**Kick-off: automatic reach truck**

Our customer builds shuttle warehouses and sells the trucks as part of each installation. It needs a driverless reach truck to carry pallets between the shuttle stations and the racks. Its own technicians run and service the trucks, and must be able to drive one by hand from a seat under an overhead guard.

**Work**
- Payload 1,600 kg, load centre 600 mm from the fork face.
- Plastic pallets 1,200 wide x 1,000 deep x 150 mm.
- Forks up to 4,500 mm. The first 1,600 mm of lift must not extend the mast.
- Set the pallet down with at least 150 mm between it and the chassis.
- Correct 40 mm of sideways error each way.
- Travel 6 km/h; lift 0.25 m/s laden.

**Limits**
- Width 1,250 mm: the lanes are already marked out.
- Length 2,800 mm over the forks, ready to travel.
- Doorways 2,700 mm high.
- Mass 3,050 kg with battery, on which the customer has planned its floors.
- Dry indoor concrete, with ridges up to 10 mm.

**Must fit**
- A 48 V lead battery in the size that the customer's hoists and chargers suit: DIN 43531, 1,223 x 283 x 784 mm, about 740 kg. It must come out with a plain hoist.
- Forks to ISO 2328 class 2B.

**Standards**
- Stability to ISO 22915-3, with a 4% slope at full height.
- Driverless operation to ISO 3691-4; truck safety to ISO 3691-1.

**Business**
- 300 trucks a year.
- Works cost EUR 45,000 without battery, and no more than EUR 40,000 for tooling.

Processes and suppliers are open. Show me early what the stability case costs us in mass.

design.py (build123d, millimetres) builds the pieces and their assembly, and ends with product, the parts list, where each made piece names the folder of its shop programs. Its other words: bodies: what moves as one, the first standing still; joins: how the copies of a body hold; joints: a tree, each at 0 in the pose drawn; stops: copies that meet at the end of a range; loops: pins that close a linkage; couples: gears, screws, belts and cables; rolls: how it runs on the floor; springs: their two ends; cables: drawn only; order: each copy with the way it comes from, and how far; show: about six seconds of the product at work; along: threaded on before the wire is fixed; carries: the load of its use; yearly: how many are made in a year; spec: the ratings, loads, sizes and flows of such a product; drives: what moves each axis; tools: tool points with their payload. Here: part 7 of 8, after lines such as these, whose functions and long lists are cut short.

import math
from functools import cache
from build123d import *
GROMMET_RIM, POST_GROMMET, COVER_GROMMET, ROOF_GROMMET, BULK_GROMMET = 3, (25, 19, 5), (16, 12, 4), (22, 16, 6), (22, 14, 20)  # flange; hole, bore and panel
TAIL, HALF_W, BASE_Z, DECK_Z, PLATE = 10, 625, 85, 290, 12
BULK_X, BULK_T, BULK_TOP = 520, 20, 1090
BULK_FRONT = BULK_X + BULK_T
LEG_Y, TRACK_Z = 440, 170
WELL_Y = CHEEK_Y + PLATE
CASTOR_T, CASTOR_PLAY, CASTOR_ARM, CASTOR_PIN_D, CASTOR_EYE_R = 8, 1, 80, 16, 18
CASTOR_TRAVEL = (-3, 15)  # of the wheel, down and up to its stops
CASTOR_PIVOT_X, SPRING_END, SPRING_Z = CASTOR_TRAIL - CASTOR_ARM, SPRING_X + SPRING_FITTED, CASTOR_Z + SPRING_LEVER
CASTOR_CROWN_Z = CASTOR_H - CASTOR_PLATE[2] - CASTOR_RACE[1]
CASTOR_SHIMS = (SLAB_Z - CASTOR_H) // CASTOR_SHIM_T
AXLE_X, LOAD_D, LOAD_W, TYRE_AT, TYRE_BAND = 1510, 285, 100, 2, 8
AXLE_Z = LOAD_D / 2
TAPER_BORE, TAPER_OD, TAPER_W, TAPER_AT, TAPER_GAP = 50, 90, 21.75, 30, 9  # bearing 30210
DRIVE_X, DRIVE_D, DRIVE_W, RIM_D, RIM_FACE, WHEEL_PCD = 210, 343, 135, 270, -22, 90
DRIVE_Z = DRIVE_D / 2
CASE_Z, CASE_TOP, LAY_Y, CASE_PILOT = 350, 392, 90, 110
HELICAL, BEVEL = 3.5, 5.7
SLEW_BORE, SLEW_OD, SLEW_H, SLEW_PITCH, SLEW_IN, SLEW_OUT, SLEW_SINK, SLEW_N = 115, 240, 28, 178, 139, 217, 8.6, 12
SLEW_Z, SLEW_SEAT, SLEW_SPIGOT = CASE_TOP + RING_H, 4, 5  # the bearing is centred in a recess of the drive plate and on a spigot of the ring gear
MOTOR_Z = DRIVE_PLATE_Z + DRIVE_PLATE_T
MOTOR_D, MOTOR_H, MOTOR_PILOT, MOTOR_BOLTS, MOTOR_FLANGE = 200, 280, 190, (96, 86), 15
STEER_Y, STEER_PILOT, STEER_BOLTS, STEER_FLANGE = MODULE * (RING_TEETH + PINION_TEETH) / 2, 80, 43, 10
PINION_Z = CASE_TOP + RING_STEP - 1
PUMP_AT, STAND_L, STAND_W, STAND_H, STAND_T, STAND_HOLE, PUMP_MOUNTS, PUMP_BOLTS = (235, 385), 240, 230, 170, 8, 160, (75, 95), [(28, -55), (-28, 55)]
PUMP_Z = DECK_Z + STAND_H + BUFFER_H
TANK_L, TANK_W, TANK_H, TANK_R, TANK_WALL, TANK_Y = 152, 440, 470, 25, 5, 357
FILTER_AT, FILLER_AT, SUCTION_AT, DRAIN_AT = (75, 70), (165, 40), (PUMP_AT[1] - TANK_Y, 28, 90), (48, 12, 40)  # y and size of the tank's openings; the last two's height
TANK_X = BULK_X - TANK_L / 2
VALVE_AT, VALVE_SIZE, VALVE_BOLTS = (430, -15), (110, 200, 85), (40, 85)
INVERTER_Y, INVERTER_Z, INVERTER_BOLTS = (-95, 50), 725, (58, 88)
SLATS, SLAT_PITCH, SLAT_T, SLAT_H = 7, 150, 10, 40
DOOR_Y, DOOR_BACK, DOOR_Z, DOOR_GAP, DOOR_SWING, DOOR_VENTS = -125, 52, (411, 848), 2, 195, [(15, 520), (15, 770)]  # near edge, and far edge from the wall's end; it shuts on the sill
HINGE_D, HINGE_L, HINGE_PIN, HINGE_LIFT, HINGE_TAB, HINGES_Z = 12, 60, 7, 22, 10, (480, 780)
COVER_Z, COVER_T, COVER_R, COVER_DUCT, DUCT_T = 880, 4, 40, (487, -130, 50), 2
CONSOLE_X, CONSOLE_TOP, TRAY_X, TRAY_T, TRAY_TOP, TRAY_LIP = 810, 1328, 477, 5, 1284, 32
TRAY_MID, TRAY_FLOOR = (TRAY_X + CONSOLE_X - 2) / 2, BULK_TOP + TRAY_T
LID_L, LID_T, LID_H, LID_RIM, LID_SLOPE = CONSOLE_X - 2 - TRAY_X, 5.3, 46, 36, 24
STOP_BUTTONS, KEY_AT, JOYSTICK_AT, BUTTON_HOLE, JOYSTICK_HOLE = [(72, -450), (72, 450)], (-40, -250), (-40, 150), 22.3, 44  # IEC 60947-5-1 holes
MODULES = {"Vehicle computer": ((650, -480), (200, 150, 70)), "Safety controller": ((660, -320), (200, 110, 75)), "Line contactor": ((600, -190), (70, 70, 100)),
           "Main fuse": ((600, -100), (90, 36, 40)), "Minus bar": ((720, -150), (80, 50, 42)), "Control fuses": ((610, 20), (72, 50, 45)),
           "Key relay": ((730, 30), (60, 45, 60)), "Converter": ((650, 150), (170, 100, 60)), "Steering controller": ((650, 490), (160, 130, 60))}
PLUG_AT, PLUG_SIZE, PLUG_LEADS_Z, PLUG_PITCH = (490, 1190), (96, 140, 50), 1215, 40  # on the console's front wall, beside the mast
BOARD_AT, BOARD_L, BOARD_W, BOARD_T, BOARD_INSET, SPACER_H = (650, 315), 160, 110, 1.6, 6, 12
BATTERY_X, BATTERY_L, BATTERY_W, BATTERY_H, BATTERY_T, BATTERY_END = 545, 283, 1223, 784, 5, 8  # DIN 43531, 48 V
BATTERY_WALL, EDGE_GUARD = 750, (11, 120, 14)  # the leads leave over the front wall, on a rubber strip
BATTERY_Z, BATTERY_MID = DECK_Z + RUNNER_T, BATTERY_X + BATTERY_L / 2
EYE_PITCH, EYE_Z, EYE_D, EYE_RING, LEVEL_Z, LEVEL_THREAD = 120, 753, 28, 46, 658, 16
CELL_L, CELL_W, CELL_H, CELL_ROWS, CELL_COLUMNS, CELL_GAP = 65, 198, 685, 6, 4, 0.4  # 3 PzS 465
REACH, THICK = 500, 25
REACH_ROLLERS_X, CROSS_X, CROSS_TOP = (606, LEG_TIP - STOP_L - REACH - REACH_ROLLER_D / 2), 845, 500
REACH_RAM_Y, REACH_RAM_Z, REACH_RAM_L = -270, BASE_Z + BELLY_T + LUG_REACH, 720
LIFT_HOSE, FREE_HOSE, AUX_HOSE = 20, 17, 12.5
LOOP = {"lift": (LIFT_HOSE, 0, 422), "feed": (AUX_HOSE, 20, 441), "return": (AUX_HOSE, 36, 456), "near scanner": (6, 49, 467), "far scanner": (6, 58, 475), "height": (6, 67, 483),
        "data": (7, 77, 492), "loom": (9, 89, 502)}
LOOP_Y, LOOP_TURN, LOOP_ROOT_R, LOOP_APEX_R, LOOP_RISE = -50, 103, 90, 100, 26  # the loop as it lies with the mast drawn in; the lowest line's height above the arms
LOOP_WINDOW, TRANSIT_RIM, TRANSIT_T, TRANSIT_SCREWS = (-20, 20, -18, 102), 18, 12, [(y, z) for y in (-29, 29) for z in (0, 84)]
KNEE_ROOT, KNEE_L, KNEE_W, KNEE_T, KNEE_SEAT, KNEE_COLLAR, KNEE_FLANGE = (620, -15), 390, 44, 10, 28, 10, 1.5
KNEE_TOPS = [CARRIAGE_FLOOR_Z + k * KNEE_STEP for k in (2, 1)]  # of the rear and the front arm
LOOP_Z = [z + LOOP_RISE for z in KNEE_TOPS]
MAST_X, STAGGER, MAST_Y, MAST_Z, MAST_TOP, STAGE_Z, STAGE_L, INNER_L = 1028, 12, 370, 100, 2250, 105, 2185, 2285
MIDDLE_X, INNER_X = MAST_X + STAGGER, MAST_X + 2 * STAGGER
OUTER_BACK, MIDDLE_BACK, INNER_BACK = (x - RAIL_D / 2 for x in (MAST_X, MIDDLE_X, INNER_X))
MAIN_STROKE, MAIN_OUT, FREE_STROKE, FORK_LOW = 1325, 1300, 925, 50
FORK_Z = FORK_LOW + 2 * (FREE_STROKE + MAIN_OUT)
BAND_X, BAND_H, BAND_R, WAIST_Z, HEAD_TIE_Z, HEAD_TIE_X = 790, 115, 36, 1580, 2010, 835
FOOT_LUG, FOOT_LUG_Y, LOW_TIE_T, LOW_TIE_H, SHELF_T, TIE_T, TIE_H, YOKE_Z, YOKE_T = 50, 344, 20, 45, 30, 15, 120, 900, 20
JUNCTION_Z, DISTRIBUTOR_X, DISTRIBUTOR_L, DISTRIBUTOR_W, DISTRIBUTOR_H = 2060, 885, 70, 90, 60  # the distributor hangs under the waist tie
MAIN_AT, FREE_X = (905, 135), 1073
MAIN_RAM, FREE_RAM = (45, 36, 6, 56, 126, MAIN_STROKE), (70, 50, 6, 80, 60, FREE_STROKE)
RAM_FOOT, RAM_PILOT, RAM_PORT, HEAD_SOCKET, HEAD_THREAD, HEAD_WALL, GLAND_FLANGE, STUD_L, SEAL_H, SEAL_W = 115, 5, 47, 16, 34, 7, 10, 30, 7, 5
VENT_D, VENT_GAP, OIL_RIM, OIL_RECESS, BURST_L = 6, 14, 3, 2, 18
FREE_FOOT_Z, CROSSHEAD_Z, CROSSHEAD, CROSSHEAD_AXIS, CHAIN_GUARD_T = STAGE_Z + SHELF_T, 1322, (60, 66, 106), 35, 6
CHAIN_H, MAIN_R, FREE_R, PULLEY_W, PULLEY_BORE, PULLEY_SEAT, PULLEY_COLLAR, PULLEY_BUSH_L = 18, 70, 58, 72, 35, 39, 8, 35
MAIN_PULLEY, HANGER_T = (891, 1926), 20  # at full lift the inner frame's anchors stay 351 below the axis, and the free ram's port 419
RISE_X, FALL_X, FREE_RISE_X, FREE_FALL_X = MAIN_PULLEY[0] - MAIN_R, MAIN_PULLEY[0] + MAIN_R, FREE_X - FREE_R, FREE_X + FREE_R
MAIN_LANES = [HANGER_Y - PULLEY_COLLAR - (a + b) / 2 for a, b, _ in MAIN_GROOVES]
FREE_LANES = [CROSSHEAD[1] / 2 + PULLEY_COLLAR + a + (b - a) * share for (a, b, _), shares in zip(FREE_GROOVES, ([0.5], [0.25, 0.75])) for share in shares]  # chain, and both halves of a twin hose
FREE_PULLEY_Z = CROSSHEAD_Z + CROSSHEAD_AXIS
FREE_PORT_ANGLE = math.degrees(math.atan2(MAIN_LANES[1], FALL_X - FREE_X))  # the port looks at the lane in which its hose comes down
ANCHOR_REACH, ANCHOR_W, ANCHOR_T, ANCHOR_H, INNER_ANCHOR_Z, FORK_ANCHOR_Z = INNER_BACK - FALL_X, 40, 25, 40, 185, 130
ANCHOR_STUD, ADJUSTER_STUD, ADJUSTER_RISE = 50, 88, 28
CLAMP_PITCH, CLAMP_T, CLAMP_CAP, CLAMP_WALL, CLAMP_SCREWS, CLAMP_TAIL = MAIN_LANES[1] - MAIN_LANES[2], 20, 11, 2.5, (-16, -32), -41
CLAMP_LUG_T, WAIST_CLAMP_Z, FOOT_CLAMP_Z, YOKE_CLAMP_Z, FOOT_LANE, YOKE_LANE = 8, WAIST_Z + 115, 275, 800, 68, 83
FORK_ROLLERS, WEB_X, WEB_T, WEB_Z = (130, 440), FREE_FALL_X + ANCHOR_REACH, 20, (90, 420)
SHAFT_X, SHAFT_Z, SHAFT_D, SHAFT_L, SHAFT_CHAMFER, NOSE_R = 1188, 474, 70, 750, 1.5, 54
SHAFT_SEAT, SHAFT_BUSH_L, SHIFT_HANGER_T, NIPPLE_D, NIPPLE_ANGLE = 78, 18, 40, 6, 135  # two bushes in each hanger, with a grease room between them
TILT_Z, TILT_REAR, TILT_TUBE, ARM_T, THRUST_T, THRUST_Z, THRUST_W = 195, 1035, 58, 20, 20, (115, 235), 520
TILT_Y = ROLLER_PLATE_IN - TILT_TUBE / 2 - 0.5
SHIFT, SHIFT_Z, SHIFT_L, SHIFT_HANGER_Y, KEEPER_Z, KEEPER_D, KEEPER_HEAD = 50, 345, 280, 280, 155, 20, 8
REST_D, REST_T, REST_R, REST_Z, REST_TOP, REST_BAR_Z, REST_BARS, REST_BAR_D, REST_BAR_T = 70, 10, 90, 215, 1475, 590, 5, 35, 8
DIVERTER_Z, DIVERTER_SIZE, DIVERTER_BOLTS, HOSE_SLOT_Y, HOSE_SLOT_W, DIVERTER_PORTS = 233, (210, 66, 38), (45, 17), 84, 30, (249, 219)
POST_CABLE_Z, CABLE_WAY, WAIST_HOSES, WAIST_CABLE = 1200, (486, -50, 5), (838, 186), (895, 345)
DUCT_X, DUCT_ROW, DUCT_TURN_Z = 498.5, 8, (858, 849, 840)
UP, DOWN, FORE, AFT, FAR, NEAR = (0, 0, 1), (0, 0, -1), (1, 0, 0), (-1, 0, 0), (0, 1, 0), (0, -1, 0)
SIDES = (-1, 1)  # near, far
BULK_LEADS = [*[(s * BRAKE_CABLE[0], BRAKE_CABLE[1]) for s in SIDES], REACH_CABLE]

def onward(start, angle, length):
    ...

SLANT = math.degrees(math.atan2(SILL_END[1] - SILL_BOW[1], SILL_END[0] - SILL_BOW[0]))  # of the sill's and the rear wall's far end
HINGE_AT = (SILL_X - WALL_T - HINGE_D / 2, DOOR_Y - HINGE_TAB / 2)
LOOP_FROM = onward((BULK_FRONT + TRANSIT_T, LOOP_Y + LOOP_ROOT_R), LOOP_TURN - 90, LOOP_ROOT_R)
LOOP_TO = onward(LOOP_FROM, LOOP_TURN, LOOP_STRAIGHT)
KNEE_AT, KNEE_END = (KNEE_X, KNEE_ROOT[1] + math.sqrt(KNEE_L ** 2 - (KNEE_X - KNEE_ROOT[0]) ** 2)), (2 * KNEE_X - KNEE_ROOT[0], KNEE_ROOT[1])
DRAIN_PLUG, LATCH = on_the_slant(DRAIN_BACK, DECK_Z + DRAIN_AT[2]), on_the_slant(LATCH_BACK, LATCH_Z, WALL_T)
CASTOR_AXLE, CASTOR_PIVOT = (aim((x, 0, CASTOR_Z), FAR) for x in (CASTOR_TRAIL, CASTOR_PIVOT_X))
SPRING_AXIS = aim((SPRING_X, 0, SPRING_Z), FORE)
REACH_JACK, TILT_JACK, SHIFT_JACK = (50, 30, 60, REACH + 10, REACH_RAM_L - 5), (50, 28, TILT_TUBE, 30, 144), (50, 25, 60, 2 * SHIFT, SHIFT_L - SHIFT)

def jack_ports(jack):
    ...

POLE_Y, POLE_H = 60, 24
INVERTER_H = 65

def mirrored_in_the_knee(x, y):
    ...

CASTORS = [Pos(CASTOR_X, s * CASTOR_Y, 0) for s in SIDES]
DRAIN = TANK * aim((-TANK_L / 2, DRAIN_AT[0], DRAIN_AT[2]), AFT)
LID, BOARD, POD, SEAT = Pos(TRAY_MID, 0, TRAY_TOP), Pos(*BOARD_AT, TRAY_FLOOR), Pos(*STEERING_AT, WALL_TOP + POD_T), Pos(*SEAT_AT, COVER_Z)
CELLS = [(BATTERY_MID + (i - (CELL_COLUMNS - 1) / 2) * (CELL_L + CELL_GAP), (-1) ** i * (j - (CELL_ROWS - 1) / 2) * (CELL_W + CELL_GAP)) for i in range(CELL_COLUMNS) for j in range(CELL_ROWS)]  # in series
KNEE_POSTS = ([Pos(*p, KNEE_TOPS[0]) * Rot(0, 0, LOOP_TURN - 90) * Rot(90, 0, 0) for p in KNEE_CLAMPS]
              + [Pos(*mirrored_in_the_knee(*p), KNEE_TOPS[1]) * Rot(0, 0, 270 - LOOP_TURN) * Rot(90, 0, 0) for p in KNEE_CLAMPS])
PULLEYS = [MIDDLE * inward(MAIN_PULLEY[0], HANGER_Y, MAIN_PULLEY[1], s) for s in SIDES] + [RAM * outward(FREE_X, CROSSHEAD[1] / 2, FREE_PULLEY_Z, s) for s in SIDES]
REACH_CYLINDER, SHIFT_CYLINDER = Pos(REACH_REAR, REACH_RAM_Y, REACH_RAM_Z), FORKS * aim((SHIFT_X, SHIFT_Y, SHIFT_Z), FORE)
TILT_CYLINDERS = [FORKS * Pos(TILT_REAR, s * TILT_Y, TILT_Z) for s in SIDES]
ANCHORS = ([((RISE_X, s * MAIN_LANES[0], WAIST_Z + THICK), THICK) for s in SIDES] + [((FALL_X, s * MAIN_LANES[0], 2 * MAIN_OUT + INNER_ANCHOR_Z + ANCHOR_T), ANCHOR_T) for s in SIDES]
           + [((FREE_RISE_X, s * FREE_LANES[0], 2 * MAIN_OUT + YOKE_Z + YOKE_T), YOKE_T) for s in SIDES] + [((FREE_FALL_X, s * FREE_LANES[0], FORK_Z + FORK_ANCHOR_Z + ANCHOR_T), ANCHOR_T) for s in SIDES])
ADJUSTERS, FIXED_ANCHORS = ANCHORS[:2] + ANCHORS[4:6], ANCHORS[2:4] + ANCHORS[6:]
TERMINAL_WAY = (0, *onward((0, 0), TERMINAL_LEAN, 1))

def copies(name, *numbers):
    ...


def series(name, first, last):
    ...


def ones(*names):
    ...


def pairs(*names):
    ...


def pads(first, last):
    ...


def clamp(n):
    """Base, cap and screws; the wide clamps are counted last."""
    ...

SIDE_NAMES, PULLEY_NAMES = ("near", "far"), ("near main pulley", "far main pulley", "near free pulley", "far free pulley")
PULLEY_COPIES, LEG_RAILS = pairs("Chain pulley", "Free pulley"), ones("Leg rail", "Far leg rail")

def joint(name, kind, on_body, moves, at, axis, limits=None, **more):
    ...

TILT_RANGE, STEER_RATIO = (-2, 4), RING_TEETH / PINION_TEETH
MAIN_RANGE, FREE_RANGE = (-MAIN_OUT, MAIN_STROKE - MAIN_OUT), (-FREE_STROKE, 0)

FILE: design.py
JOINTS = [
    joint("steering", "hinge", "chassis", "drive unit", (DRIVE_X, 0, SLEW_Z), UP, (-90, 90)),
    joint("steering pinion", "hinge", "chassis", "steering pinion", (DRIVE_X, STEER_Y, PINION_Z), UP),
    joint("traction", "hinge", "drive unit", "drive wheel", (DRIVE_X, 0, DRIVE_Z), FAR),
    joint("layshaft", "hinge", "drive unit", "layshaft", (DRIVE_X, LAY_Y, CASE_Z), UP),
    joint("traction rotor", "hinge", "drive unit", "traction rotor", (DRIVE_X, 0, MOTOR_Z), UP),
    *[joint(f"{side} load wheel", "hinge", "chassis", f"{side} load wheel", (AXLE_X, s * (WELL_Y + TAPER_AT + TAPER_W), AXLE_Z), FAR) for side, s in zip(SIDE_NAMES, SIDES)],
    joint("hand wheel", "hinge", "chassis", "hand wheel", POD.position, UP, holds_by=ones("Steering sensor", "Hand wheel")),
    joint("rear door", "hinge", "chassis", "rear door", (*HINGE_AT, HINGES_Z[0]), UP, (0, DOOR_SWING), after={"door latch": 90}, holds_by="hand", lifts_off=True),
    joint("door latch", "hinge", "rear door", "door latch", LATCH.position, LATCH.z_axis.direction, (0, 90), holds_by=ones("Latch housing", "Latch cam")),
    joint("reach", "slide", "chassis", "reach carriage", (CROSS_X, 0, TRACK_Z), FORE, (0, REACH)),
    joint("knee root", "hinge", "chassis", "rear knee arm", (*KNEE_ROOT, KNEE_TOPS[0]), UP, (-46, 1)),
    joint("knee", "hinge", "rear knee arm", "front knee arm", (*KNEE_AT, KNEE_TOPS[0]), UP, (-2, 92)),
    joint("main lift", "slide", "reach carriage", "middle frame", (MAST_X, 0, MAIN_OUT + STAGE_Z), UP, MAIN_RANGE),
    joint("inner stage", "slide", "middle frame", "inner frame", (MIDDLE_X, 0, 2 * MAIN_OUT + STAGE_Z), UP, MAIN_RANGE),
    joint("free lift", "slide", "inner frame", "free ram", (FREE_X, 0, 2 * MAIN_OUT + YOKE_Z), UP, FREE_RANGE),
    joint("fork lift", "slide", "inner frame", "fork carriage", (INNER_X, 0, FORK_Z), UP, [2 * z for z in FREE_RANGE]),
    *[joint(name, "hinge", "middle frame" if "main" in name else "free ram", name, (at * Pos(0, 0, PULLEY_COLLAR + PULLEY_W / 2)).position, FAR) for name, at in zip(PULLEY_NAMES, PULLEYS)],
    joint("tilt", "hinge", "fork carriage", "tilt frame", (SHAFT_X, 0, FORK_Z + SHAFT_Z), NEAR, TILT_RANGE),
    *[joint(f"{side} tilt eye", "hinge", "fork carriage", f"{side} tilt barrel", at.position, FAR, (-5, 5)) for side, at in zip(SIDE_NAMES, TILT_CYLINDERS)],
    *[joint(f"{side} tilt stroke", "slide", f"{side} tilt barrel", f"{side} tilt rod", at.position, FORE, (-10, 20)) for side, at in zip(SIDE_NAMES, TILT_CYLINDERS)],
    joint("sideshift", "slide", "tilt frame", "fork carrier", (SHAFT_X, 0, FORK_Z + SHAFT_Z), FAR, (-SHIFT, SHIFT))]
# The top stops lie OVERRUN past the end of the fork lift's range, and meet their lugs only when the chains are slack.
STOPS = [
    {"joint": "reach", "at": 0, "between": ["Carriage side-1", "Rubber buffer-1"]}, {"joint": "reach", "at": REACH, "between": ["Reach roller-2", "Leg stop-1"]},
    *[{"joint": name, "at": z, "between": [f"{kind} piston-1", f"{kind} {end}-1"]} for name, kind, limits in (("main lift", "Main", MAIN_RANGE), ("free lift", "Free", FREE_RANGE)) for z, end in zip(limits, ("foot", "gland"))],
    {"joint": "rear door", "at": 0, "between": ["Rear door-1", "Sill-1"]}, {"joint": "rear door", "at": DOOR_SWING, "between": ["Rear door-1", "Near panel-1"]},
    *[{"joint": "sideshift", "at": s * SHIFT, "between": ["Shift rod-1", "Shift barrel-1"]} for s in SIDES]]
SPRINGS, CASTOR_RANGE = [], [math.degrees(math.asin(z / CASTOR_ARM)) for z in CASTOR_TRAVEL]
for n, (side, at) in enumerate(zip(SIDE_NAMES, CASTORS), 1):
    swivel, rocker, castor_wheel = (f"{side} castor {body}" for body in ("swivel", "arm", "wheel"))
    JOINTS += [joint(swivel, "hinge", "chassis", swivel, (at * Pos(0, 0, CASTOR_CROWN_Z)).position, UP),
               joint(rocker, "hinge", swivel, rocker, (at * CASTOR_PIVOT).position, NEAR, CASTOR_RANGE),
               joint(castor_wheel, "hinge", rocker, castor_wheel, (at * CASTOR_AXLE).position, FAR)]
    STOPS += [{"joint": rocker, "at": angle, "between": [f"Castor arm-{n}", f"Castor fork-{n}"]} for angle in CASTOR_RANGE]
    SPRINGS += [{"copy": f"Castor spring-{n}", "from": [swivel, list((at * SPRING_AXIS).position)], "to": [rocker, list((at * Pos(SPRING_END, 0, SPRING_Z)).position)]}]
COUPLES = [
    {"follows": "steering pinion", "drive": "steering", "ratio": -STEER_RATIO, "between": ["Steering pinion-1", "Ring gear-1"]},
    {"follows": "layshaft", "drive": "traction", "ratio": BEVEL, "between": ["Gearbox layshaft-1", "Gearbox output-1"], "unit": True},
    {"follows": "traction rotor", "drive": "layshaft", "ratio": -HELICAL, "between": ["Gearbox input-1", "Gearbox layshaft-1"], "unit": True},
    {"follows": "inner stage", "drive": "main lift", "ratio": 1, "cable": True},
    {"follows": "fork lift", "drive": "free lift", "ratio": 2, "cable": True}]
BAR, RELIEF, REACH_RELIEF, SHIFT_RELIEF = 180, 200, 120, 160  # the pump's working pressure, and where the relief valves open


def push(bore, bar, count=1):
    return round(count * math.pi * bore ** 2 / 4 * bar / 10, -2)


def pull(jack, bar):
    """On the rod's side, the weaker way."""
    return push(jack[0], bar) - push(jack[1], bar)


TILT_ARM = (SHAFT_Z - TILT_Z) / 1000
DRIVES = [
    {"joint": "steering", "by": ones("Steering motor", "Steering shaft"), "rated": 440, "peak": 700, "speed": 60},
    {"joint": "traction", "by": ones("Traction stator", "Traction rotor"), "rated": 430, "peak": 980, "speed": 650, "brake": True, "with": "steering"},
    {"joint": "reach", "by": ones("Reach barrel", "Reach rod"), "rated": pull(REACH_JACK, 0.9 * REACH_RELIEF), "peak": pull(REACH_JACK, REACH_RELIEF), "speed": 150, "brake": True},
    {"joint": "main lift", "by": ones("Main barrel", "Main piston"), "rated": push(MAIN_RAM[0], BAR, 2), "peak": push(MAIN_RAM[0], RELIEF, 2), "speed": 160, "brake": True},
    {"joint": "free lift", "by": ones("Free barrel", "Free piston"), "rated": push(FREE_RAM[0], BAR), "peak": push(FREE_RAM[0], RELIEF), "speed": 160, "brake": True},
    {"joint": "tilt", "by": ones("Tilt barrel", "Tilt rod"), "rated": round(push(TILT_JACK[0], BAR, 2) * TILT_ARM), "peak": round(push(TILT_JACK[0], RELIEF, 2) * TILT_ARM), "speed": 2, "brake": True},
    {"joint": "sideshift", "by": ones("Shift barrel", "Shift rod"), "rated": pull(SHIFT_JACK, 0.9 * SHIFT_RELIEF), "peak": pull(SHIFT_JACK, SHIFT_RELIEF), "speed": 50, "brake": True}]


# ---- Order of assembly; a move is (way, length), from the piece's place outward
def put(names, *moves):
    """One step for pieces that don't touch each other, or for the parts of one bought unit."""
    names = [names] if isinstance(names, str) else names
    if len(moves) > 1:
        return {"put": names, "path": [[length * c for c in way] for way, length in moves]}
    return {"put": names, **({"from": list(moves[0][0]), "travel": moves[0][1]} if moves else {})}


def each(names, *moves):
    return [put(name, *moves) for name in names]


def group(name, steps, *moves):
    return [{"group": name, "steps": steps}, put(f"@{name}", *moves)]


def from_sides(names, length, *then, inside=False):
    """The first half of the names belongs to the near side."""
    half, ways = len(names) // 2, (FAR, NEAR) if inside else (NEAR, FAR)
    return [put(names[:half], (ways[0], length), *then), put(names[half:], (ways[1], length), *then)]


def roller_steps(first):
    return [step for name in ("Roller stub", "Mast roller", "Pad shim", "Thrust pad") for step in from_sides(series(name, first, first + 3), 60)]


def head_guide_steps(first, screws):
    guides = [group(f"head guide {n}", [put(f"Head guide-{n}"), *each(pads(16 + n, 16 + n), (way, 20))], (UP, 60), (FORE, 200)) for n, way in ((first, FAR), (first + 1, NEAR))]
    return [*guides[0], *guides[1], *from_sides(series(screws, 1, 4), 60)]


def clamp_steps(numbers, way, length):
    return [put([name for n in numbers for name in clamp(n)[part]], (way, length)) for part in (slice(0, 1), slice(1, 2), slice(2, 4))]


def knee_arm_steps(n, bushes, *welded):
    posts = (2 * n - 1, 2 * n)
    arm = [put(f"Knee arm-{n}"), put([*copies("Knee post", *posts), *welded], (UP, 20)), put(bushes, (DOWN, 20)), *[put(copies("Knee jaw", *[2 * k - j for k in posts]), (UP, 150)) for j in (1, 0)],
           put(series("Jaw screw", 4 * n - 3, 4 * n), (tuple(-KNEE_POSTS[2 * n - 1].x_axis.direction), 100))]
    return group(f"knee arm {n}", arm, (UP, 500), OUT_NEAR)


def pulley_steps(n, way):
    wheel = [put(PULLEY_COPIES[n - 1]), put(f"Pulley bush-{2 * n - 1}", ([-c for c in way], 40)), put(f"Pulley bush-{2 * n}", (way, 40))]
    return [*group(f"pulley {n}", wheel, (way, 82), (AFT, 200)), put(f"Pulley circlip-{n}", (way, 10), (AFT, 200))]


def ram_steps(kind, n, ram, breather, way):
    name = lambda part: f"{kind} {part}-{n}"
    plunger = [put(name("piston")), put(name("piston seal"), (DOWN, 30)), put(f"{kind} piston guide-{2 * n - 1}", (DOWN, 15)), put(f"{kind} piston guide-{2 * n}", (UP, 60)), put(name("rod"), (UP, 40))]
    gland = [put(name("gland")), put(name("rod seal"), (UP, 35)), put(name("rod guide"), (DOWN, 15)), put(name("wiper"), (UP, 10))]
    return [put(name("barrel")), put(name("foot"), (DOWN, 10)), put(name("head"), (UP, 35)), put(f"Breather-{breather}", (way, 20)), *group(f"{kind} plunger {n}", plunger, (UP, 450)),
            *group(f"{kind} gland {n}", gland, (UP, ram[5] + 400))]


def castor_steps(n):
    """The castor goes up into its well with the shims screwed to its plate."""
    castor = put([f"Castor {part}-{n}" for part in ("plate", "fork", "arm", "spring", "hub", "tyre")])
    shims = each(series("Castor shim", (n - 1) * CASTOR_SHIMS + 1, n * CASTOR_SHIMS), (UP, 30))
    return [*group(f"castor {n}", [castor, *shims, put(f"Shim screw-{n}", (UP, 30))], (DOWN, 120)), put(series("Stabiliser screw", 4 * n - 3, 4 * n), (DOWN, 220))]


def load_wheel_steps(n, way):
    back = [-c for c in way]
    hub = [put(f"Load hub-{n}"), put([f"Load tyre-{n}", f"Tyre band-{n}"], (way, 110)), put([f"Taper cup-{2 * n - 1}", f"Taper cone-{2 * n - 1}"], (back, 60)), put([f"Taper cup-{2 * n}", f"Taper cone-{2 * n}"], (way, 50)),
           put(f"Hub seal-{n}", (back, 30)), put([f"Leg brake armature-{n}", f"Leg brake magnet-{n}"], (back, 50))]
    return [*group(f"load wheel {n}", hub, (way, 130)), put(f"Axle nut-{n}", (way, 40)), put(f"Hub cap-{n}", (way, 20)), put(series("Hub cap screw", 4 * n - 3, 4 * n), (way, 25))]


OUT_AFT, OUT_NEAR, SLANT_WAY = (AFT, 800), (NEAR, 1300), (*onward((0, 0), SLANT + 90, 1), 0)
CHASSIS_STEPS = [
    put("Belly plate-1"), put(pairs("Clevis lug"), (UP, 30)), put(ones("Near well slab", "Far well slab"), (UP, 30)), put(ones("Near corner slab", "Far corner slab"), (UP, 30)),
    put("Skirt-1", (UP, 220)), put("Deck-1", (UP, 30)), put("Bulkhead-1", (UP, 220)), put(pairs("Leg sole"), (DOWN, 30)), put(pairs("Leg cheek"), (UP, 220)),
    *from_sides(LEG_RAILS, 80, inside=True), *from_sides(pairs("Stub axle"), 130), put(pairs("Leg deck"), (UP, 30)), *from_sides(pairs("Leg side"), 30), put(pairs("Leg hood"), (UP, 200)),
    put(pairs("Battery runner"), (UP, 30)), put("Knee bracket-1", (FORE, 1200)), put("Knee stub-1", (UP, 20), (FORE, 1200)),
    # the drive plate and its walls are welded into a stool, which is drilled and milled before it goes in: its seams to deck and bulkhead lie far from the seats
    *group("drive stool", [put("Drive plate-1"), put(ones("Drive gusset", "Drive beam", "Drive rib"), (DOWN, 30))], (UP, 30), OUT_AFT),
    # the counterweight hides the seams of the near post's foot and of the pedal floor's ledges, so these are welded first
    put("Pump stand-1", (UP, 200)), put("Sill-1", (UP, 900)), put(series("Ledge", 4, 6), (UP, 600)), put(pairs("Post"), (UP, 850)), put("Counterweight-1", (AFT, 20), (UP, 1900)),
    put(pairs("Scanner cheek"), (AFT, 30)), put("Scanner roof-1", (UP, 30)), *from_sides(ones("Near post shell", "Far post shell"), 150),
    *group("near panel", [put("Near panel-1"), put("Ledge-7", (FAR, 120))], (NEAR, 150)), put("Far panel-1", (FAR, 150)),
    put(copies("Ledge", 2, 3), (UP, 450)), put("Cable duct-1", (UP, 230)), *from_sides(pairs("Console cheek"), 250, (UP, 300), inside=True), put("Console tray-1", (UP, 260)), put("Dash plate-1", (UP, 30)),
    put(pairs("Guard side"), (UP, 120)), put("Guard rear-1", (UP, 120)), put("Guard front-1", (UP, 80)), put(series("Guard slat", 1, SLATS), (UP, 60)), put("Roof plate-1", (UP, 20)),
    *[put(f"Post grommet-{n}", (way, 30), (side, 250), OUT_AFT) for n, way, side in ((1, FORE, FAR), (2, FORE, NEAR), (3, AFT, FAR), (4, AFT, NEAR), (5, UP, FAR))],
    *[put(f"Bulkhead grommet-{n}", (AFT, 30), (FAR if y < 0 else NEAR, abs(y - window)), (FORE, 1300)) for n, ((y, z), window) in enumerate(zip(BULK_LEADS, (REACH_RAM_Y, LOOP_Y, REACH_RAM_Y)), 1)],
    put(pairs("Roof grommet"), (UP, 20)), put("Roof grommet-3", (NEAR, 40), (AFT, 60), (UP, 100), OUT_AFT), put(copies("Post grommet", 6, 7), (AFT, 50), (UP, 200)),
    *group("pedal floor", [put("Pedal floor-1"), put("Cover grommet-3", (UP, 15))], (UP, 320), (FAR, 110), OUT_AFT), put(series("Cover top screw", 7, 10), (UP, 40), OUT_AFT),
    put(series("Cover top screw", 11, 14), (UP, 40), (FAR, 150), OUT_AFT),
    *castor_steps(1), *castor_steps(2), *load_wheel_steps(1, NEAR), *load_wheel_steps(2, FAR)]
REACH_STEPS = [
    put(pairs("Rubber buffer"), (FORE, 30), (UP, 200), (FORE, 1200)), put("Line transit-1", (UP, 200), (FORE, 1200)), put(series("Transit screw", 1, 4), (FORE, 1200)), put("Reach encoder-1", (FORE, 1200)), put(pairs("Sensor screw"), (FORE, 1200)),
    put(ones("Reach barrel", "Reach rod"), (FORE, 1650)), put("Clevis pin-1", (FAR, 270), (FORE, 120), (DOWN, 200)), put("Pin circlip-1", (NEAR, 40), (FORE, 70), (UP, 300), OUT_AFT),
    *group("reach carriage", [put("Cross plate-1"), put("Carriage floor-1", (AFT, 30)), *from_sides(pairs("Carriage side"), 30), put(copies("Clevis lug", 3, 4), (UP, 420)), put("Knee stub-3", (UP, 700)),
                              *[step for names in (series("Reach stub", 1, 4), series("Reach roller", 1, 4), series("Pad shim", 13, 16), series("Thrust pad", 13, 16)) for step in from_sides(names, 70)],
                              *from_sides(pairs("Plate grommet"), 50), put("Wire eye-1", (AFT, 300)),
                              put("Line transit-2", (UP, 700)), put(series("Transit screw", 5, 8), (AFT, 300)), put(pairs("Mast block"), (UP, 30)), put(series("Block screw", 1, 4), (UP, 150))], (FORE, 1150)),
    put("Clevis pin-2", (FAR, 70), (AFT, 30), (UP, 700), OUT_NEAR), put("Pin circlip-2", (NEAR, 20), (AFT, 30), (UP, 700), OUT_NEAR),
    *knee_arm_steps(2, ["Knee bush-3"], "Knee stub-2"), *knee_arm_steps(1, pairs("Knee bush")), put(series("Pin circlip", 10, 12), (UP, 500), OUT_NEAR),
    put(pairs("Leg stop"), (FORE, 50)), *from_sides(series("Leg stop screw", 1, 4), 60, (FORE, 50), inside=True),
    *from_sides(pairs("Side scanner"), 200), *from_sides(series("Side scanner screw", 1, 4), 200)]
DRIVE_STEPS = [
    put(ones("Slew outer ring", "Slew inner ring"), (DOWN, 420)), put(series("Slew screw", 1, SLEW_N), (DOWN, 420)),
    *group("drive unit", [put(ones("Gearbox housing", "Gearbox input", "Gearbox layshaft", "Gearbox output")), put("Ring gear-1", (UP, 50))], (DOWN, 420)),
    put(series("Gearbox screw", 1, SLEW_N), (UP, 120), OUT_AFT), put(ones("Drive rim", "Drive tyre"), (NEAR, 103), (DOWN, 380)), put(series("Wheel bolt", 1, 5), (NEAR, 70), (DOWN, 260)),
    put(ones("Traction stator", "Traction rotor"), (UP, 110), OUT_AFT), put(series("Traction motor screw", 1, 4), (UP, 350), OUT_AFT),
    put(ones("Brake body", "Brake disc"), (UP, 60), OUT_AFT), put(series("Brake screw", 1, 3), (UP, 90), OUT_AFT), put("Index switch-1", (UP, 70), (FORE, 15), (UP, 350), OUT_AFT),
    *group("steering motor", [put(ones("Steering motor", "Steering shaft")), put("Steering pinion-1", (DOWN, 45)), put("Pin circlip-9", (DOWN, 15))], (UP, 100), OUT_AFT),
    put(series("Steering motor screw", 1, 4), (UP, 340), OUT_AFT),
    put(ones("Travel encoder", "Travel encoder shaft"), (UP, 50), OUT_AFT), put("Steering encoder-1", (UP, 50), OUT_AFT), put(series("Encoder screw", 1, 4), (UP, 130), OUT_AFT)]
SUPPLY_STEPS = [
    put("Valve block-1", (UP, 140), (AFT, 20), (NEAR, 280), (UP, 100), OUT_AFT), put(series("Valve screw", 1, 4), (UP, 500), OUT_AFT),
    *group("tank", [put("Oil tank-1"), put(ones("Filter bush", "Filler bush"), (UP, 15)), put(ones("Suction bush", "Drain bush"), (AFT, 15)), put("Return filter-1", (UP, 210)), put("Filler cap-1", (UP, 215))],
           (UP, 250), (AFT, 45), (UP, 400), (NEAR, 120), OUT_AFT),
    put("Suction strainer-1", (AFT, 174), (UP, 600), OUT_AFT), put("Drain spigot-1", (AFT, 110), (UP, 700), OUT_AFT), put("Drain plug-1", (SLANT_WAY, 200)),
    *group("strap", [put("Tank strap-1"), put("Strap pad-1", (FORE, 170))], (UP, 240), (AFT, 45), (UP, 210), (NEAR, 120), OUT_AFT),
    put(pairs("Strap screw"), (AFT, 50), (UP, 440), (NEAR, 120), OUT_AFT),
    put(pairs("Inverter"), (AFT, 70), (UP, 260), OUT_AFT), put(series("Inverter screw", 1, 8), (AFT, 100), (UP, 280), OUT_AFT), put(series("Rubber buffer", 3, 6), (UP, 450), OUT_AFT),
    *group("pump", [put("Pump motor-1"), put("Gear pump-1", (DOWN, 45)), put(pairs("Pump screw"), (DOWN, 130))], (UP, 530), OUT_AFT), put(series("Pump motor screw", 1, 4), (UP, 400), OUT_AFT)]
CAB_STEPS = [
    put("Floor plate-1", (UP, 550), (FAR, 120), OUT_AFT), put("Step edge-1", (UP, 20), OUT_AFT), put(series("Floor screw", 1, 5), (UP, 570), (FAR, 120), OUT_AFT), put(copies("Floor screw", 6, 7), (AFT, 300)),
    put("Pedal unit-1", (UP, 20), (FAR, 100), OUT_AFT), put(pairs("Pedal screw"), (UP, 120), (FAR, 120), OUT_AFT), put("Tail scanner-1", (AFT, 160)), *from_sides(series("Tail scanner screw", 1, 4), 30),
    *group("motor cover", [put("Motor cover-1"), put(pairs("Cover grommet"), (UP, 15)), put("Oil hatch-1", (UP, 15)), put(pairs("Hatch screw"), (UP, 20)), put("Seat-1", (UP, 30)),
                           put(series("Seat screw", 1, 4), (DOWN, 30))], (NEAR, 120), OUT_AFT),
    *group("rear wall", [put("Rear wall-1"), put("Ledge-1", (FORE, 30)), put("Steering shelf-1", (UP, 30)),
                         *group("rear door", [put("Rear door-1"), put("Latch housing-1", (SLANT_WAY, 30)), *each(["Panel nut-4", "Latch cam-1"], ([-c for c in SLANT_WAY], 40))], (FORE, 250)),
                         *[put([f"Hinge pin-{n}", f"Hinge sleeve-{n}"], (AFT, 20)) for n in (1, 2)], put(ones("Steering sensor", "Hand wheel"), (UP, 30)), put(pairs("Pod screw"), (UP, 100))], (AFT, 300)),
    put(pairs("Wall screw"), (AFT, 30)), put("Wall screw-4", (SLANT_WAY, 200)), put(["Wall screw-3", *pairs("Cover front screw")], (NEAR, 30), (UP, 30), OUT_AFT), put(pairs("Cover top screw"), (UP, 700), OUT_AFT), put(series("Cover top screw", 3, 4), (UP, 170), (AFT, 60), (UP, 500), OUT_AFT),
    put(series("Cover top screw", 5, 6), (UP, 30), (NEAR, 150), (UP, 670), OUT_AFT),
    put(ones(*MODULES), (UP, 250)), put(series("Module screw", 1, 2 * len(MODULES)), (UP, 250)), put(series("Board spacer", 1, 4), (UP, 250)), put("Valve board-1", (UP, 250)), put(series("Board screw", 1, 4), (UP, 250)),
    put("Battery plug-1", (FORE, 20), (FAR, 250)), put(series("Module screw", 2 * len(MODULES) + 1, 2 * len(MODULES) + 2), (FORE, 70), (FAR, 250)),
    *group("console lid", [put("Console lid-1"), put([*pairs("Stop button"), "Key switch-1", "Joystick-1"], (UP, 60)), put([*series("Panel nut", 1, 3), "Joystick nut-1"], (DOWN, 60))], (UP, 60)), put(series("Lid screw", 1, 6), (UP, 70)),
    *group("terminal", [put("Terminal stand-1"), put("Terminal-1", (TERMINAL_WAY, 30)), put(series("Terminal screw", 1, 4), ([-c for c in TERMINAL_WAY], 30))], (UP, 30)), put(pairs("Stand screw"), (UP, 30)),
    put(ones("Beacon", "Navigation lidar"), (UP, 20)), put(series("Roof screw", 1, 4), (UP, 110))]
NIPPLE_WAY = (math.cos(math.radians(NIPPLE_ANGLE)), 0, math.sin(math.radians(NIPPLE_ANGLE)))
FREE_PORT_WAY = (*onward((0, 0), FREE_PORT_ANGLE, 1), 0)
CARRIER_STEPS = [
    put("Lower bar-1"), put("Sensor hanger-1", (DOWN, 30)), put([*pairs("Carrier post"), "Shift post-1"], (UP, 30)), put("Upper bar-1", (UP, 30)), put(pairs("Shaft hanger") + copies("Clevis lug", 11, 12), (AFT, 30)),
    *from_sides(copies("Shaft bush", 3, 4), 100), *from_sides(copies("Shaft bush", 5, 6), 30, (AFT, 120), inside=True), put(pairs("Grease nipple"), (NIPPLE_WAY, 20)),
    put("Pallet camera-1", (FORE, 50)), put(copies("Sensor screw", 5, 6), (UP, 50), (FORE, 50)), put("Distance sensor-1", (FORE, 30)), put(copies("Sensor screw", 11, 12), (FORE, 50))]
TILT_FRAME_STEPS = [
    put("Thrust bar-1"), put(pairs("Tilt arm") + series("Clevis lug", 5, 8), (AFT, 30)), put(copies("Clevis lug", 9, 10), (FAR, 30)), put(pairs("Slide pad"), (FORE, 20)), put(series("Pad screw", 1, 4), (FORE, 30))]
FORK_CARRIAGE_STEPS = [
    put("Carriage web-1"), *from_sides(pairs("Roller plate"), 30), put(pairs("Tilt lug", "Stop lug") + copies("Anchor lug", 3, 4), (AFT, 170)), *roller_steps(9), *from_sides(pairs("Shaft bush"), 40),
    put(copies("Chain anchor", 3, 4), (UP, 400)), put(copies("Anchor nut", 7, 8), (DOWN, 60)), put(pairs("Tilt spacer"), (AFT, 70)),
    *[put([f"Tilt barrel-{n}", f"Tilt rod-{n}"], (FORE, 250)) for n in (1, 2)], *from_sides(pairs("Tilt pin"), 105, (AFT, 70), inside=True), *from_sides(copies("Pin circlip", 7, 8), 30),
    *group("tilt frame", TILT_FRAME_STEPS, (FORE, 100)), *from_sides(copies("Clevis pin", 3, 4), 70, (UP, 60), (FORE, 100), inside=True), *from_sides(copies("Pin circlip", 3, 4), 10, (FORE, 8), (DOWN, 130)),
    put("Diverter valve-1", (UP, 40), (FORE, 100)), put(pairs("Diverter screw"), (FORE, 70)), put(ones("Shift barrel", "Shift rod"), (FORE, 80)),
    put("Clevis pin-5", (DOWN, 62), (FORE, 80)), put("Pin circlip-5", (UP, 12), (FORE, 80)), *group("fork carrier", CARRIER_STEPS, (FORE, 130)),
    put("Clevis pin-6", (UP, 62), (FAR, 49), (DOWN, 30), (FORE, 120)), put("Pin circlip-6", (DOWN, 8), (FAR, 49), (FORE, 120)),
    put("Tilt shaft-1", (NEAR, 800)), put("Wire eye-2", (FAR, 30)), put(pairs("Shaft set screw"), (UP, 40)), put("Keeper-1", (AFT, 28), (DOWN, 110)), put("Keeper screw-1", (AFT, 280))]
STAGE_STEPS = [
    put("Middle foot tie-1"), put(ones("Near stage rail", "Far stage rail"), (FORE, 30)), put("Head tie-1", (AFT, 30)), put(pairs("Pulley hanger"), (AFT, 150)), *from_sides(pairs("Pulley stub"), 20, (AFT, 120), inside=True), *roller_steps(1),
    *group("inner frame", [put("Ram shelf-1"), *from_sides(ones("Near inner rail", "Far inner rail"), 50), put(ones("Inner foot tie", "Inner tie", "Top tie") + pairs("Anchor lug"), (AFT, 30)),
                           put("Ram yoke-1", (UP, 10), (FORE, 160)), *roller_steps(5), *clamp_steps(range(3, 7), FORE, 150),
                           put(copies("Jam nut", 3, 4), (UP, 20), (AFT, 100)), put(pairs("Chain anchor") + copies("Chain adjuster", 3, 4), (UP, 75), (AFT, 100)),
                           put(series("Anchor nut", 3, 4), (DOWN, 30), (AFT, 100)), put(series("Anchor nut", 5, 6), (DOWN, 50), (FORE, 130))], (UP, 850)),
    *head_guide_steps(3, "Middle guide screw"), *clamp_steps((2, 8), AFT, 200), *pulley_steps(1, FAR), *pulley_steps(2, NEAR)]
MAST_STEPS = [
    put("Mast sole-1"), put(ones("Near outer rail", "Far outer rail"), (UP, 30)), put([*pairs("Mast foot lug"), "Waist tie-1"], (AFT, 100)), put(pairs("Waist gusset", "Clamp lug"), (AFT, 200)), put("Top band-1", (UP, 130)), *from_sides(pairs("Trunnion"), 30),
    put(copies("Plate grommet", 3, 4), (UP, 700)), *clamp_steps((1, 7), FORE, 320), put("Height encoder-1", (FORE, 30)), put(copies("Sensor screw", 3, 4), (FORE, 120)),
    *from_sides(pairs("Trunnion bush"), 50), put(pairs("Jam nut"), (UP, 20), (AFT, 100)), put(pairs("Chain adjuster"), (UP, 75), (AFT, 100)), put(pairs("Anchor nut"), (DOWN, 50), (AFT, 100)),
    *[step for n, way in ((1, FAR), (2, NEAR)) for step in group(f"main ram {n}", ram_steps("Main", n, MAIN_RAM, n, way), (UP, 2200))], put(pairs("Ram foot bolt"), (DOWN, 60)), *from_sides(pairs("Burst valve"), 25, (AFT, 100), inside=True),
    put("Lift distributor-1", (DOWN, 10), (AFT, 160)), put(series("Sensor screw", 9, 10), (DOWN, 80), (AFT, 160)), put("Junction box-1", (DOWN, 30), (AFT, 200)), put(series("Sensor screw", 7, 8), (AFT, 100), (DOWN, 30), (AFT, 100)),
    *group("stages", STAGE_STEPS, (UP, 1900)), *head_guide_steps(1, "Outer guide screw"), put(pairs("Ram head bolt"), (UP, 65), (AFT, 100)), *group("fork carriage", FORK_CARRIAGE_STEPS, (UP, 460)),
    put(pairs("Top stop"), (UP, 200)), put(series("Top stop screw", 1, 4), (AFT, 60)),
    *group("free ram", [*ram_steps("Free", 1, FREE_RAM, 3, FREE_PORT_WAY), *group("crosshead", [put("Crosshead-1"), *from_sides(copies("Pulley stub", 3, 4), 30), *pulley_steps(3, NEAR), *pulley_steps(4, FAR)], (UP, 30)),
                        put("Chain guard-1", (UP, 20)), put("Crosshead bolt-1", (UP, 160))], (UP, 2250)),
    put("Ram foot bolt-3", (DOWN, 60), (FORE, 100)), put("Burst valve-3", (FREE_PORT_WAY, 45), (FORE, 150)), put("Mast screen-1", (AFT, 20)), put(series("Screen sleeve", 1, 4), (AFT, 15)), put(series("Screen screw", 1, 4), (AFT, 30))]
BATTERY_STEPS = [
    put("Tray half-1"), put("Tray half-2", (FORE, 30)), *from_sides(pairs("Battery end"), 30), *from_sides(series("Lifting eye", 1, 4), 20), put(pairs("Draw lug"), (FORE, 20)),
    *[put([f"Cell-{n}" for n in range(k + 1, len(CELLS) + 1, 2)], (UP, 800)) for k in (0, 1)],
    *from_sides(pairs("Level lamp"), 25), put("Edge guard-1", (UP, 30))]
ORDER = [
    *CHASSIS_STEPS, *REACH_STEPS, *DRIVE_STEPS, *SUPPLY_STEPS, *CAB_STEPS, *group("mast", MAST_STEPS, (FORE, 900)), put(pairs("Mast cap"), (FORE, 650)), put(series("Cap screw", 1, 4), (FORE, 650)),
    put(pairs("Mast foot bolt"), (AFT, 70), (UP, 600), OUT_NEAR), put(pairs("Floor scanner"), (FORE, 600)), *from_sides(series("Side scanner screw", 5, 8), 80, (FORE, 600), inside=True),
    *from_sides(pairs("Fork"), 200), put(pairs("Fork latch"), (UP, 60)), put(pairs("Tip sensor"), (FORE, 150)), put(series("Tip screw", 1, 4), (NEAR, 40), (FORE, 150)),
    *group("backrest", [put("Backrest frame-1"), put("Backrest rail-1", (FORE, 50)), put(series("Backrest bar", 1, REST_BARS), (FORE, 50))], (UP, 400)),
    *[step for n, way in enumerate((NEAR, NEAR, FAR, FAR), 1) for step in (put(f"Backrest shim-{n}", (FORE, 70)), put(f"Backrest bolt-{n}", (way, 45)))],
    *group("battery", BATTERY_STEPS, OUT_NEAR),
    *[put(names, (UP, 60), (way, 150)) for n, way in ((1, NEAR), (2, FAR)) for names in (f"Battery stop-{n}", copies("Battery stop screw", 2 * n - 1, 2 * n))],
    *[put(f"Draw pin-{n}", (UP, 110), (way, 400)) for n, way in ((1, NEAR), (2, FAR))], put("Pallet-1", (FORE, 1100)), put("Carton stack-1", (FORE, 950))]


def rounded(d, course):
    """A course is a list of corners, each rounded with three diameters or more; a body's name holds for the corners after it. A list in it gives points with their own bodies and ways."""
    corners, body = [], "chassis"
    for k, item in enumerate(course):
        if isinstance(item, list):
            return rounded(d, course[:k]) + item + rounded(d, course[k + 1:])
        if isinstance(item, str):
            body = item
        else:
            corners.append((body, Vector(item[:3]), item[3] if len(item) > 3 else 3.2 * d))
    legs = [b[1] - a[1] for a, b in zip(corners, corners[1:])]
    ways = [leg.normalized() for leg in legs]
    backs = [0, *[max(2, corner[2] * math.tan(math.radians(a.get_angle(b)) / 2)) for corner, a, b in zip(corners[1:], ways, ways[1:])], 0]
    shares = [leg.length / max(leg.length, a + b) for leg, a, b in zip(legs, backs, backs[1:])]  # two bends share a leg that is too short for both
    through = [(corners[0][0], corners[0][1], ways[0])]
    for k, (body, at, _) in enumerate(corners[1:-1]):
        back = backs[k + 1] * min(shares[k:k + 2])
        through += [(body, at - ways[k] * back, ways[k]), (body, at + ways[k + 1] * back, ways[k + 1])]
    through.append((corners[-1][0], corners[-1][1], ways[-1]))
    return [p for p, following in zip(through, through[1:]) if (following[1] - p[1]).length > 1] + through[-1:]


def cable(d, finish, *course):
    return {"d": d, "finish": finish, "through": [[body, [round(c, 1) for c in at], [round(c, 3) for c in way]] for body, at, way in rounded(d, course)]}


def over(x, y, z, r):
    """Up, over a pulley toward +x, and down."""
    return [(x - r, y, z + r, r), (x + r, y, z + r, r)]


def terminal(name, dx=0, dy=0, sunk=12):
    (x, y), size = MODULES[name]
    return (x + dx, y + dy, TRAY_FLOOR + size[2] - sunk)


def arch(start, end, level):
    """From a terminal up to a level, across, and down."""
    return [start, (*start[:2], level), (*end[:2], level), end]


def down_the_duct(start, row, y, level, z=None):
    """In one of three rows. It ends at z, or where its row turns off under the motor cover."""
    return arch(start, (DUCT_X + row * DUCT_ROW, y, z or DUCT_TURN_Z[row]), level)


def between_the_inverters(start, row, y, level, z):
    x = DUCT_X + (row - 1) * DUCT_ROW - 1
    return [*down_the_duct(start, row, y, level, COVER_Z - 12), (x, y, INVERTER_TOP), (x, y, z)]


HOSE, WIRE, PLUS, PHASE, CHAIN = "black rubber", "#3a3d40 plastic", "#b3261e plastic", "#e07018 plastic", "blackened steel"

CARRIAGE, INNER_Z = "reach carriage", 2 * MAIN_OUT
MAIN_OVER, FREE_OVER = MAIN_OUT + MAIN_PULLEY[1], INNER_Z + FREE_STROKE + FREE_PULLEY_Z
DISTRIBUTOR_LOW, HOSE_X = WAIST_Z - DISTRIBUTOR_H, WAIST_HOSES[0]
POLE_Z, INVERTER_TOP, INVERTER_FACE, VALVE_TOP = BATTERY_Z + BATTERY_T + CELL_H + POLE_H, INVERTER_Z + INVERTER_BOLTS[1] + 12, BULK_X - INVERTER_H, MOTOR_Z + VALVE_SIZE[2]
DIVERTER_FACE = WEB_X + WEB_T + DIVERTER_SIZE[2]
ANCHOR_TOPS = [(*end[0][:2], end[0][2] + ANCHOR_H + ADJUSTER_RISE * (end in ADJUSTERS)) for end in ANCHORS]


def to_the_carriage(line):
    """Down behind the bulkhead and through it, round both arms of the hose knee, and into the cross plate."""
    d, z, x = LOOP[line]
    apex = onward(LOOP_TO, LOOP_TURN - 90, LOOP_APEX_R)
    half = [(LOOP_FROM, LOOP_TURN), (LOOP_TO, LOOP_TURN), (onward(apex, 90 + LOOP_TURN / 2, LOOP_APEX_R), LOOP_TURN / 2)]
    rear = [("rear knee arm", (*p, LOOP_Z[0] + z), (*onward((0, 0), way, 1), 0)) for p, way in half]
    front = [("front knee arm", (*mirrored_in_the_knee(*p), level + z), (*onward((0, 0), -way, 1), 0)) for (p, way), level in zip(reversed(half), (sum(LOOP_Z) / 2, LOOP_Z[1], LOOP_Z[1]))]
    return [(x, LOOP_Y, LOOP_Z[0] + z, max(BULK_X - 8 - x, 3.2 * d)), (BULK_FRONT + TRANSIT_T, LOOP_Y, LOOP_Z[0] + z), rear + front, CARRIAGE, (CROSS_X - TRANSIT_T, LOOP_Y, LOOP_Z[1] + z)]


def hose_riser(line, x):
    return [(LOOP[line][2], LOOP_Y, MOTOR_Z), *to_the_carriage(line), (x, LOOP_Y, LOOP_Z[1] + LOOP[line][1], x - CROSS_X + 5)]


def cable_riser(line, y, top):
    """From just above the deck to the carriage, where it turns aside and rises along the cross plate."""
    d, z, x = LOOP[line]
    face = CROSS_X + THICK + d
    return [(x, LOOP_Y, DECK_Z + 30), *to_the_carriage(line), (face, LOOP_Y, LOOP_Z[1] + z), (face, y, LOOP_Z[1] + z), (face, y, top)]


def over_the_middle(k, s):
    """Through the waist tie's grommet and the clamp above it, and over groove k of the main pulley on side s."""
    lane = s * MAIN_LANES[k]
    return [(HOSE_X, lane - 16 * s, WAIST_Z + 42), (RISE_X, lane, WAIST_Z + 88), "middle frame", *over(MAIN_PULLEY[0], lane, MAIN_OVER, MAIN_R), "inner frame"]


def to_the_diverter(k, s):
    """Clamped on both sides of a U through the inner frame's foot tie and again under the yoke; then over a free-lift pulley, and by an elbow through the carriage's web."""
    x, lane, z = INNER_BACK + TIE_T + ANCHOR_REACH, s * FREE_LANES[k], FORK_Z + DIVERTER_PORTS[k - 1]
    foot, yoke, low = s * (FOOT_LANE + (k - 2) * CLAMP_PITCH), s * (YOKE_LANE + (k - 1) * CLAMP_PITCH), INNER_Z + FOOT_CLAMP_Z - 70 + (k - 2) * CLAMP_PITCH
    return [(FALL_X, s * MAIN_LANES[k], low, 52), (x, foot, low, 52), (x, foot, INNER_Z + FOOT_CLAMP_Z + 50), (x, yoke, INNER_Z + YOKE_CLAMP_Z - 50), (x, yoke, INNER_Z + YOKE_Z + 60),
            (FREE_RISE_X, lane, INNER_Z + YOKE_Z + 200), "free ram", *over(FREE_X, lane, FREE_OVER, FREE_R),
            "fork carriage", (FREE_FALL_X, lane, z + 70), (FREE_FALL_X, s * HOSE_SLOT_Y, z, 20), (WEB_X + WEB_T, s * HOSE_SLOT_Y, z)]


def spot(place, *at):
    return tuple((place * Pos(*at)).position)


def port(place, jack, k):
    return spot(place, *jack_ports(jack)[k])


CHAINS = [cable(CHAIN_H, CHAIN, CARRIAGE, ANCHOR_TOPS[k], "middle frame", *over(MAIN_PULLEY[0], s * MAIN_LANES[0], MAIN_OVER, MAIN_R), "inner frame", ANCHOR_TOPS[2 + k]) for k, s in enumerate(SIDES)]
CHAINS += [cable(CHAIN_H, CHAIN, "inner frame", ANCHOR_TOPS[4 + k], "free ram", *over(FREE_X, s * FREE_LANES[0], FREE_OVER, FREE_R), "fork carriage", ANCHOR_TOPS[6 + k]) for k, s in enumerate(SIDES)]
REACH_PORTS, SUCTION_Z, RAM_PORT_Z = [port(REACH_CYLINDER, REACH_JACK, k) for k in (0, 1)], DECK_Z + SUCTION_AT[2], MAST_Z + RAM_PORT
RETURN_Z, FREE_PORT_Z = DECK_Z + TANK_H + GROMMET_RIM + 22, INNER_Z + FREE_FOOT_Z + RAM_PORT
MAIN_PORT_Y, FREE_PORT = MAIN_AT[1] - MAIN_RAM[0] / 2 - MAIN_RAM[2] - BURST_L, onward((FREE_X, 0), FREE_PORT_ANGLE, FREE_RAM[0] / 2 + FREE_RAM[2] + BURST_L)
HOSES = [
    cable(26, HOSE, (BULK_X - TANK_L - GROMMET_RIM - 22, PUMP_AT[1], SUCTION_Z), (PUMP_AT[0] + 57, PUMP_AT[1], SUCTION_Z)),
    cable(14, HOSE, spot(DRAIN, 0, 0, GROMMET_RIM + 22), spot(DRAIN, 0, 0, 190), spot(DRAIN_PLUG, 0, 0, -50), spot(DRAIN_PLUG, 0, 0, -28)),
    cable(16, HOSE, (PUMP_AT[0], PUMP_AT[1] - 54, PUMP_Z - 90), (PUMP_AT[0], 250, PUMP_Z - 90), (337, 250, PUMP_Z - 90), (324, 250, 530), (324, 45, 530), (VALVE_AT[0] - VALVE_SIZE[0] / 2, 45, 530)),
    cable(16, HOSE, (TANK_X, 68, VALVE_TOP), (TANK_X, 68, 590), (TANK_X, 124, 680), (TANK_X, 124, RETURN_Z), (TANK_X, TANK_Y + FILTER_AT[0] - 58, RETURN_Z)),
    *[cable(12, HOSE, (x, -70, MOTOR_Z), (x, -70, z), (x, REACH_RAM_Y, z), (*end[:2], z), end) for x, z, end in zip((425, 455), (236, 222), REACH_PORTS)],
    cable(LIFT_HOSE, HOSE, *hose_riser("lift", 930), (930, LOOP_Y, 720), (868, LOOP_Y, 1000), (868, -20, 1250), (868, -20, DISTRIBUTOR_LOW)),
    # steel tubes 12 x 1.5 with 24 degree cones feed the main rams
    *[cable(12, "blackened steel", CARRIAGE, (MAIN_AT[0], s * MAIN_PORT_Y, RAM_PORT_Z), (MAIN_AT[0], s * 22, RAM_PORT_Z), (MAIN_AT[0], s * 22, DISTRIBUTOR_LOW)) for s in SIDES],
    # 37 l/min lose 4 bar in this hose, and the free ram leads the main rams by 19 bar with empty forks
    cable(FREE_HOSE, HOSE, CARRIAGE, (868, 25, DISTRIBUTOR_LOW), (868, 25, 1385, 80), (HOSE_X, MAIN_LANES[1] - 16, 1385, 80), *over_the_middle(1, 1),
          (FALL_X, MAIN_LANES[1], FREE_PORT_Z, 62), (*FREE_PORT, FREE_PORT_Z)),
    cable(AUX_HOSE, HOSE, *hose_riser("feed", 912), (912, LOOP_Y, 300), (900, -85, 480), (848, -100, 600), (HOSE_X, 16 - MAIN_LANES[1], 740), *over_the_middle(1, -1), *to_the_diverter(1, -1)),
    cable(AUX_HOSE, HOSE, *hose_riser("return", 897), (897, LOOP_Y, 540), (845, -80, 690), (HOSE_X, 16 - MAIN_LANES[2], 860), *over_the_middle(2, -1), *to_the_diverter(2, -1)),
    *[cable(8, HOSE, "fork carriage", (x, s * DIVERTER_SIZE[0] / 2, FORK_Z + z), (x, s * y, FORK_Z + 255), (*port(at, TILT_JACK, k)[:2], FORK_Z + 255), f"{side} tilt barrel", port(at, TILT_JACK, k))
      for side, s, at in zip(SIDE_NAMES, SIDES, TILT_CYLINDERS) for k, x, y, z in ((0, 1201, 168, 257), (1, 1182, TILT_Y, 234))],
    *[cable(8, HOSE, "fork carriage", (DIVERTER_FACE, y, FORK_Z + 255), (1274, y, FORK_Z + 255), "tilt frame", (1274, *port(SHIFT_CYLINDER, SHIFT_JACK, k)[1:]), port(SHIFT_CYLINDER, SHIFT_JACK, k)) for k, y in ((0, -95), (1, 13))]]

# Supply rails and what hangs on them
#   48 V, 465 Ah battery: fuse 500 A, line contactor 600 A, plug 640 A; double-insulated leads and cell links of 95 mm2 (17 across). All three motors at their rated power draw 515 A,
#   which lasts for one lift at most.
#     Inverter-1, 450 A, by 70 mm2: traction motor by three 50 mm2 phases, and its sensor bearing.
#     Inverter-2, 450 A, by 70 mm2: pump motor by three 50 mm2 phases, and its speed sensor. Both motors carry their fan on the shaft.
#     Steering controller, 50 A behind a fuse of 63 A: steering motor with its encoder, and the steering wheel's sensor.
#   48 V key line, 25 A fuse ahead of the contactor: the key switch works only the key relay's coil (0.1 A). The relay feeds the converter (14 A on a low battery) and the key inputs
#     of all three inverters, which keep their logic alive and precharge their DC links. The contactor closes once all three report that they are charged.
#   24 V, 25 A from the fused converter; 22 A are drawn with everything on.
#     Safety controller, 17 A with what it switches. It reads both stop buttons, the key's two mode contacts, seat switch, pedals, the contactor's mirror contact, the tail scanner,
#       and on each side a side and a floor scanner on one safety bus. By its own travel, steering, reach and height encoders and the index switch it picks the scanners' fields,
#       shortens the forks' field only at a creep, blanks it only while the forks cross its plane, and limits speed by height. In manual it shuts out the computer's commands.
#       A stop has two channels: safe torque off at all three inverters, and the line contactor. It also drops the spring brake's coil (2 A) and the valve board, each on an output
#       of its own, and switches on the load wheel brakes (1.5 A each), as the brake pedal does. A scanner's stop leaves the contactor shut unless the travel encoder shows no braking.
#     Valve board, 8 A: regulates the current in the valve block's six coils, and reads the joystick. By the mast loom and the junction box it feeds the coil drivers
#       of the diverter's CAN node, which also reads the position sensors of both tilt cylinders and the sideshift cylinder.
#     Vehicle computer, 5 A: lidar, beacon with horn and terminal; by the mast's data cable and the junction box, the distributor's pressure sensor (it stops the lowering when the forks
#       land), and on through the diverter's sockets the pallet camera, which reads both fork tips' sensors (beam, free slot) and the heel sensor (pallet home, or dragged).
#       CAN links it to all controllers. From lidar and travel encoder it reckons the drive tyre's wear; once a castor shim is due,
#       the valve board bars reaching out with a load, in manual too.
POLES = [[(x, y + s * (-1) ** (k // CELL_ROWS) * POLE_Y, POLE_Z) for s in SIDES] for k, (x, y) in enumerate(CELLS)]
BOARD_TOP, LID_UNDER = TRAY_FLOOR + SPACER_H + BOARD_T, TRAY_TOP + LID_H
LEAD_D, PLUG_X, PLUG_LOW = 17, CONSOLE_X + PLUG_SIZE[2] / 2, PLUG_AT[1] - PLUG_SIZE[1] / 2
LEADS_Z, PLUG_LEADS = BATTERY_Z + BATTERY_WALL + 4 + LEAD_D / 2, [PLUG_AT[0] + s * PLUG_PITCH / 2 for s in SIDES]
SWITCHED, RETURN, KEY_FUSE = terminal("Line contactor", 17.5, 0, 0), terminal("Minus bar", -30, 0, 0), terminal("Control fuses", -27, 0, 0)
RELAY = {name: terminal("Key relay", 15 * k - 22.5, 0, 0) for k, name in enumerate(("in", "coil", "coil return", "out"))}


def key(dx, dy):
    return (TRAY_MID + KEY_AT[0] + dx, KEY_AT[1] + dy, LID_UNDER - 50)


def to_an_inverter(start, n, pin, level):
    """Down the duct and over the inverter's top to its signal plug."""
    lane, y = (-92, 2)[n] + 7 * pin, (-92, 26)[n] + 7 * pin
    return [*down_the_duct(start, 2, lane, level), (INVERTER_FACE - 35, lane, DUCT_TURN_Z[2]), (INVERTER_FACE - 35, y, 797), (INVERTER_FACE - 12, y, 797)]


POWER = [
    *[cable(LEAD_D, WIRE, (*a[1][:2], POLE_Z + LEAD_D / 2), (*b[0][:2], POLE_Z + LEAD_D / 2)) for a, b in zip(POLES, POLES[1:])],
    *[cable(LEAD_D, finish, pole, (*pole[:2], LEADS_Z), (x, y, LEADS_Z), (PLUG_X, y, LEADS_Z), (PLUG_X, y, PLUG_LOW)) for y, x, pole, finish in zip(PLUG_LEADS, (700, 670), (POLES[0][0], POLES[-1][1]), (WIRE, PLUS))],
    *[cable(LEAD_D, finish, (CONSOLE_X + 2, lead, PLUG_LEADS_Z), (x, lead, PLUG_LEADS_Z), *arch((x, y, PLUG_LEADS_Z), end, PLUG_LEADS_Z)[1 + (s < 0):])
      for s, lead, x, y, end, finish in zip(SIDES, PLUG_LEADS, (750, 728), (0, -100), (terminal("Minus bar", 30, 0, 0), terminal("Main fuse", 22.5, 0, 0)), (WIRE, PLUS))],
    # each level lamp takes its 4 V from two cells in series at its end of the tray
    *[cable(4, WIRE, (x, s * (BATTERY_W / 2 - 12), BATTERY_Z + LEVEL_Z), (x, s * (BATTERY_W / 2 - 14), POLE_Z + 20), (*pole[:2], POLE_Z + 20), pole)
      for s, k in zip(SIDES, (2 * CELL_ROWS, CELL_ROWS)) for x, pole in ((BATTERY_MID - 3, POLES[k - 1][0]), (BATTERY_MID + 3, POLES[k][1]))],
    cable(LEAD_D, PLUS, *arch(terminal("Main fuse", -22.5, 0, 0), terminal("Line contactor", -17.5, 0, 0), 1250)),
    *[cable(15, finish, *arch(start, (503, y, INVERTER_TOP), level)) for finish, start, level, ys in ((PLUS, SWITCHED, 1257, (-121, 27)), (WIRE, RETURN, 1187, (-105, 42.5))) for y in ys],
    *[cable(13, PHASE, (INVERTER_FACE - 8, INVERTER_Y[0] + 30 * k, INVERTER_Z), (420, INVERTER_Y[0] + 30 * k, INVERTER_Z), (360, 22 * k, 660), (DRIVE_X + MOTOR_D / 2 + 22, 22 * k, 660)) for k in (-1, 0, 1)],
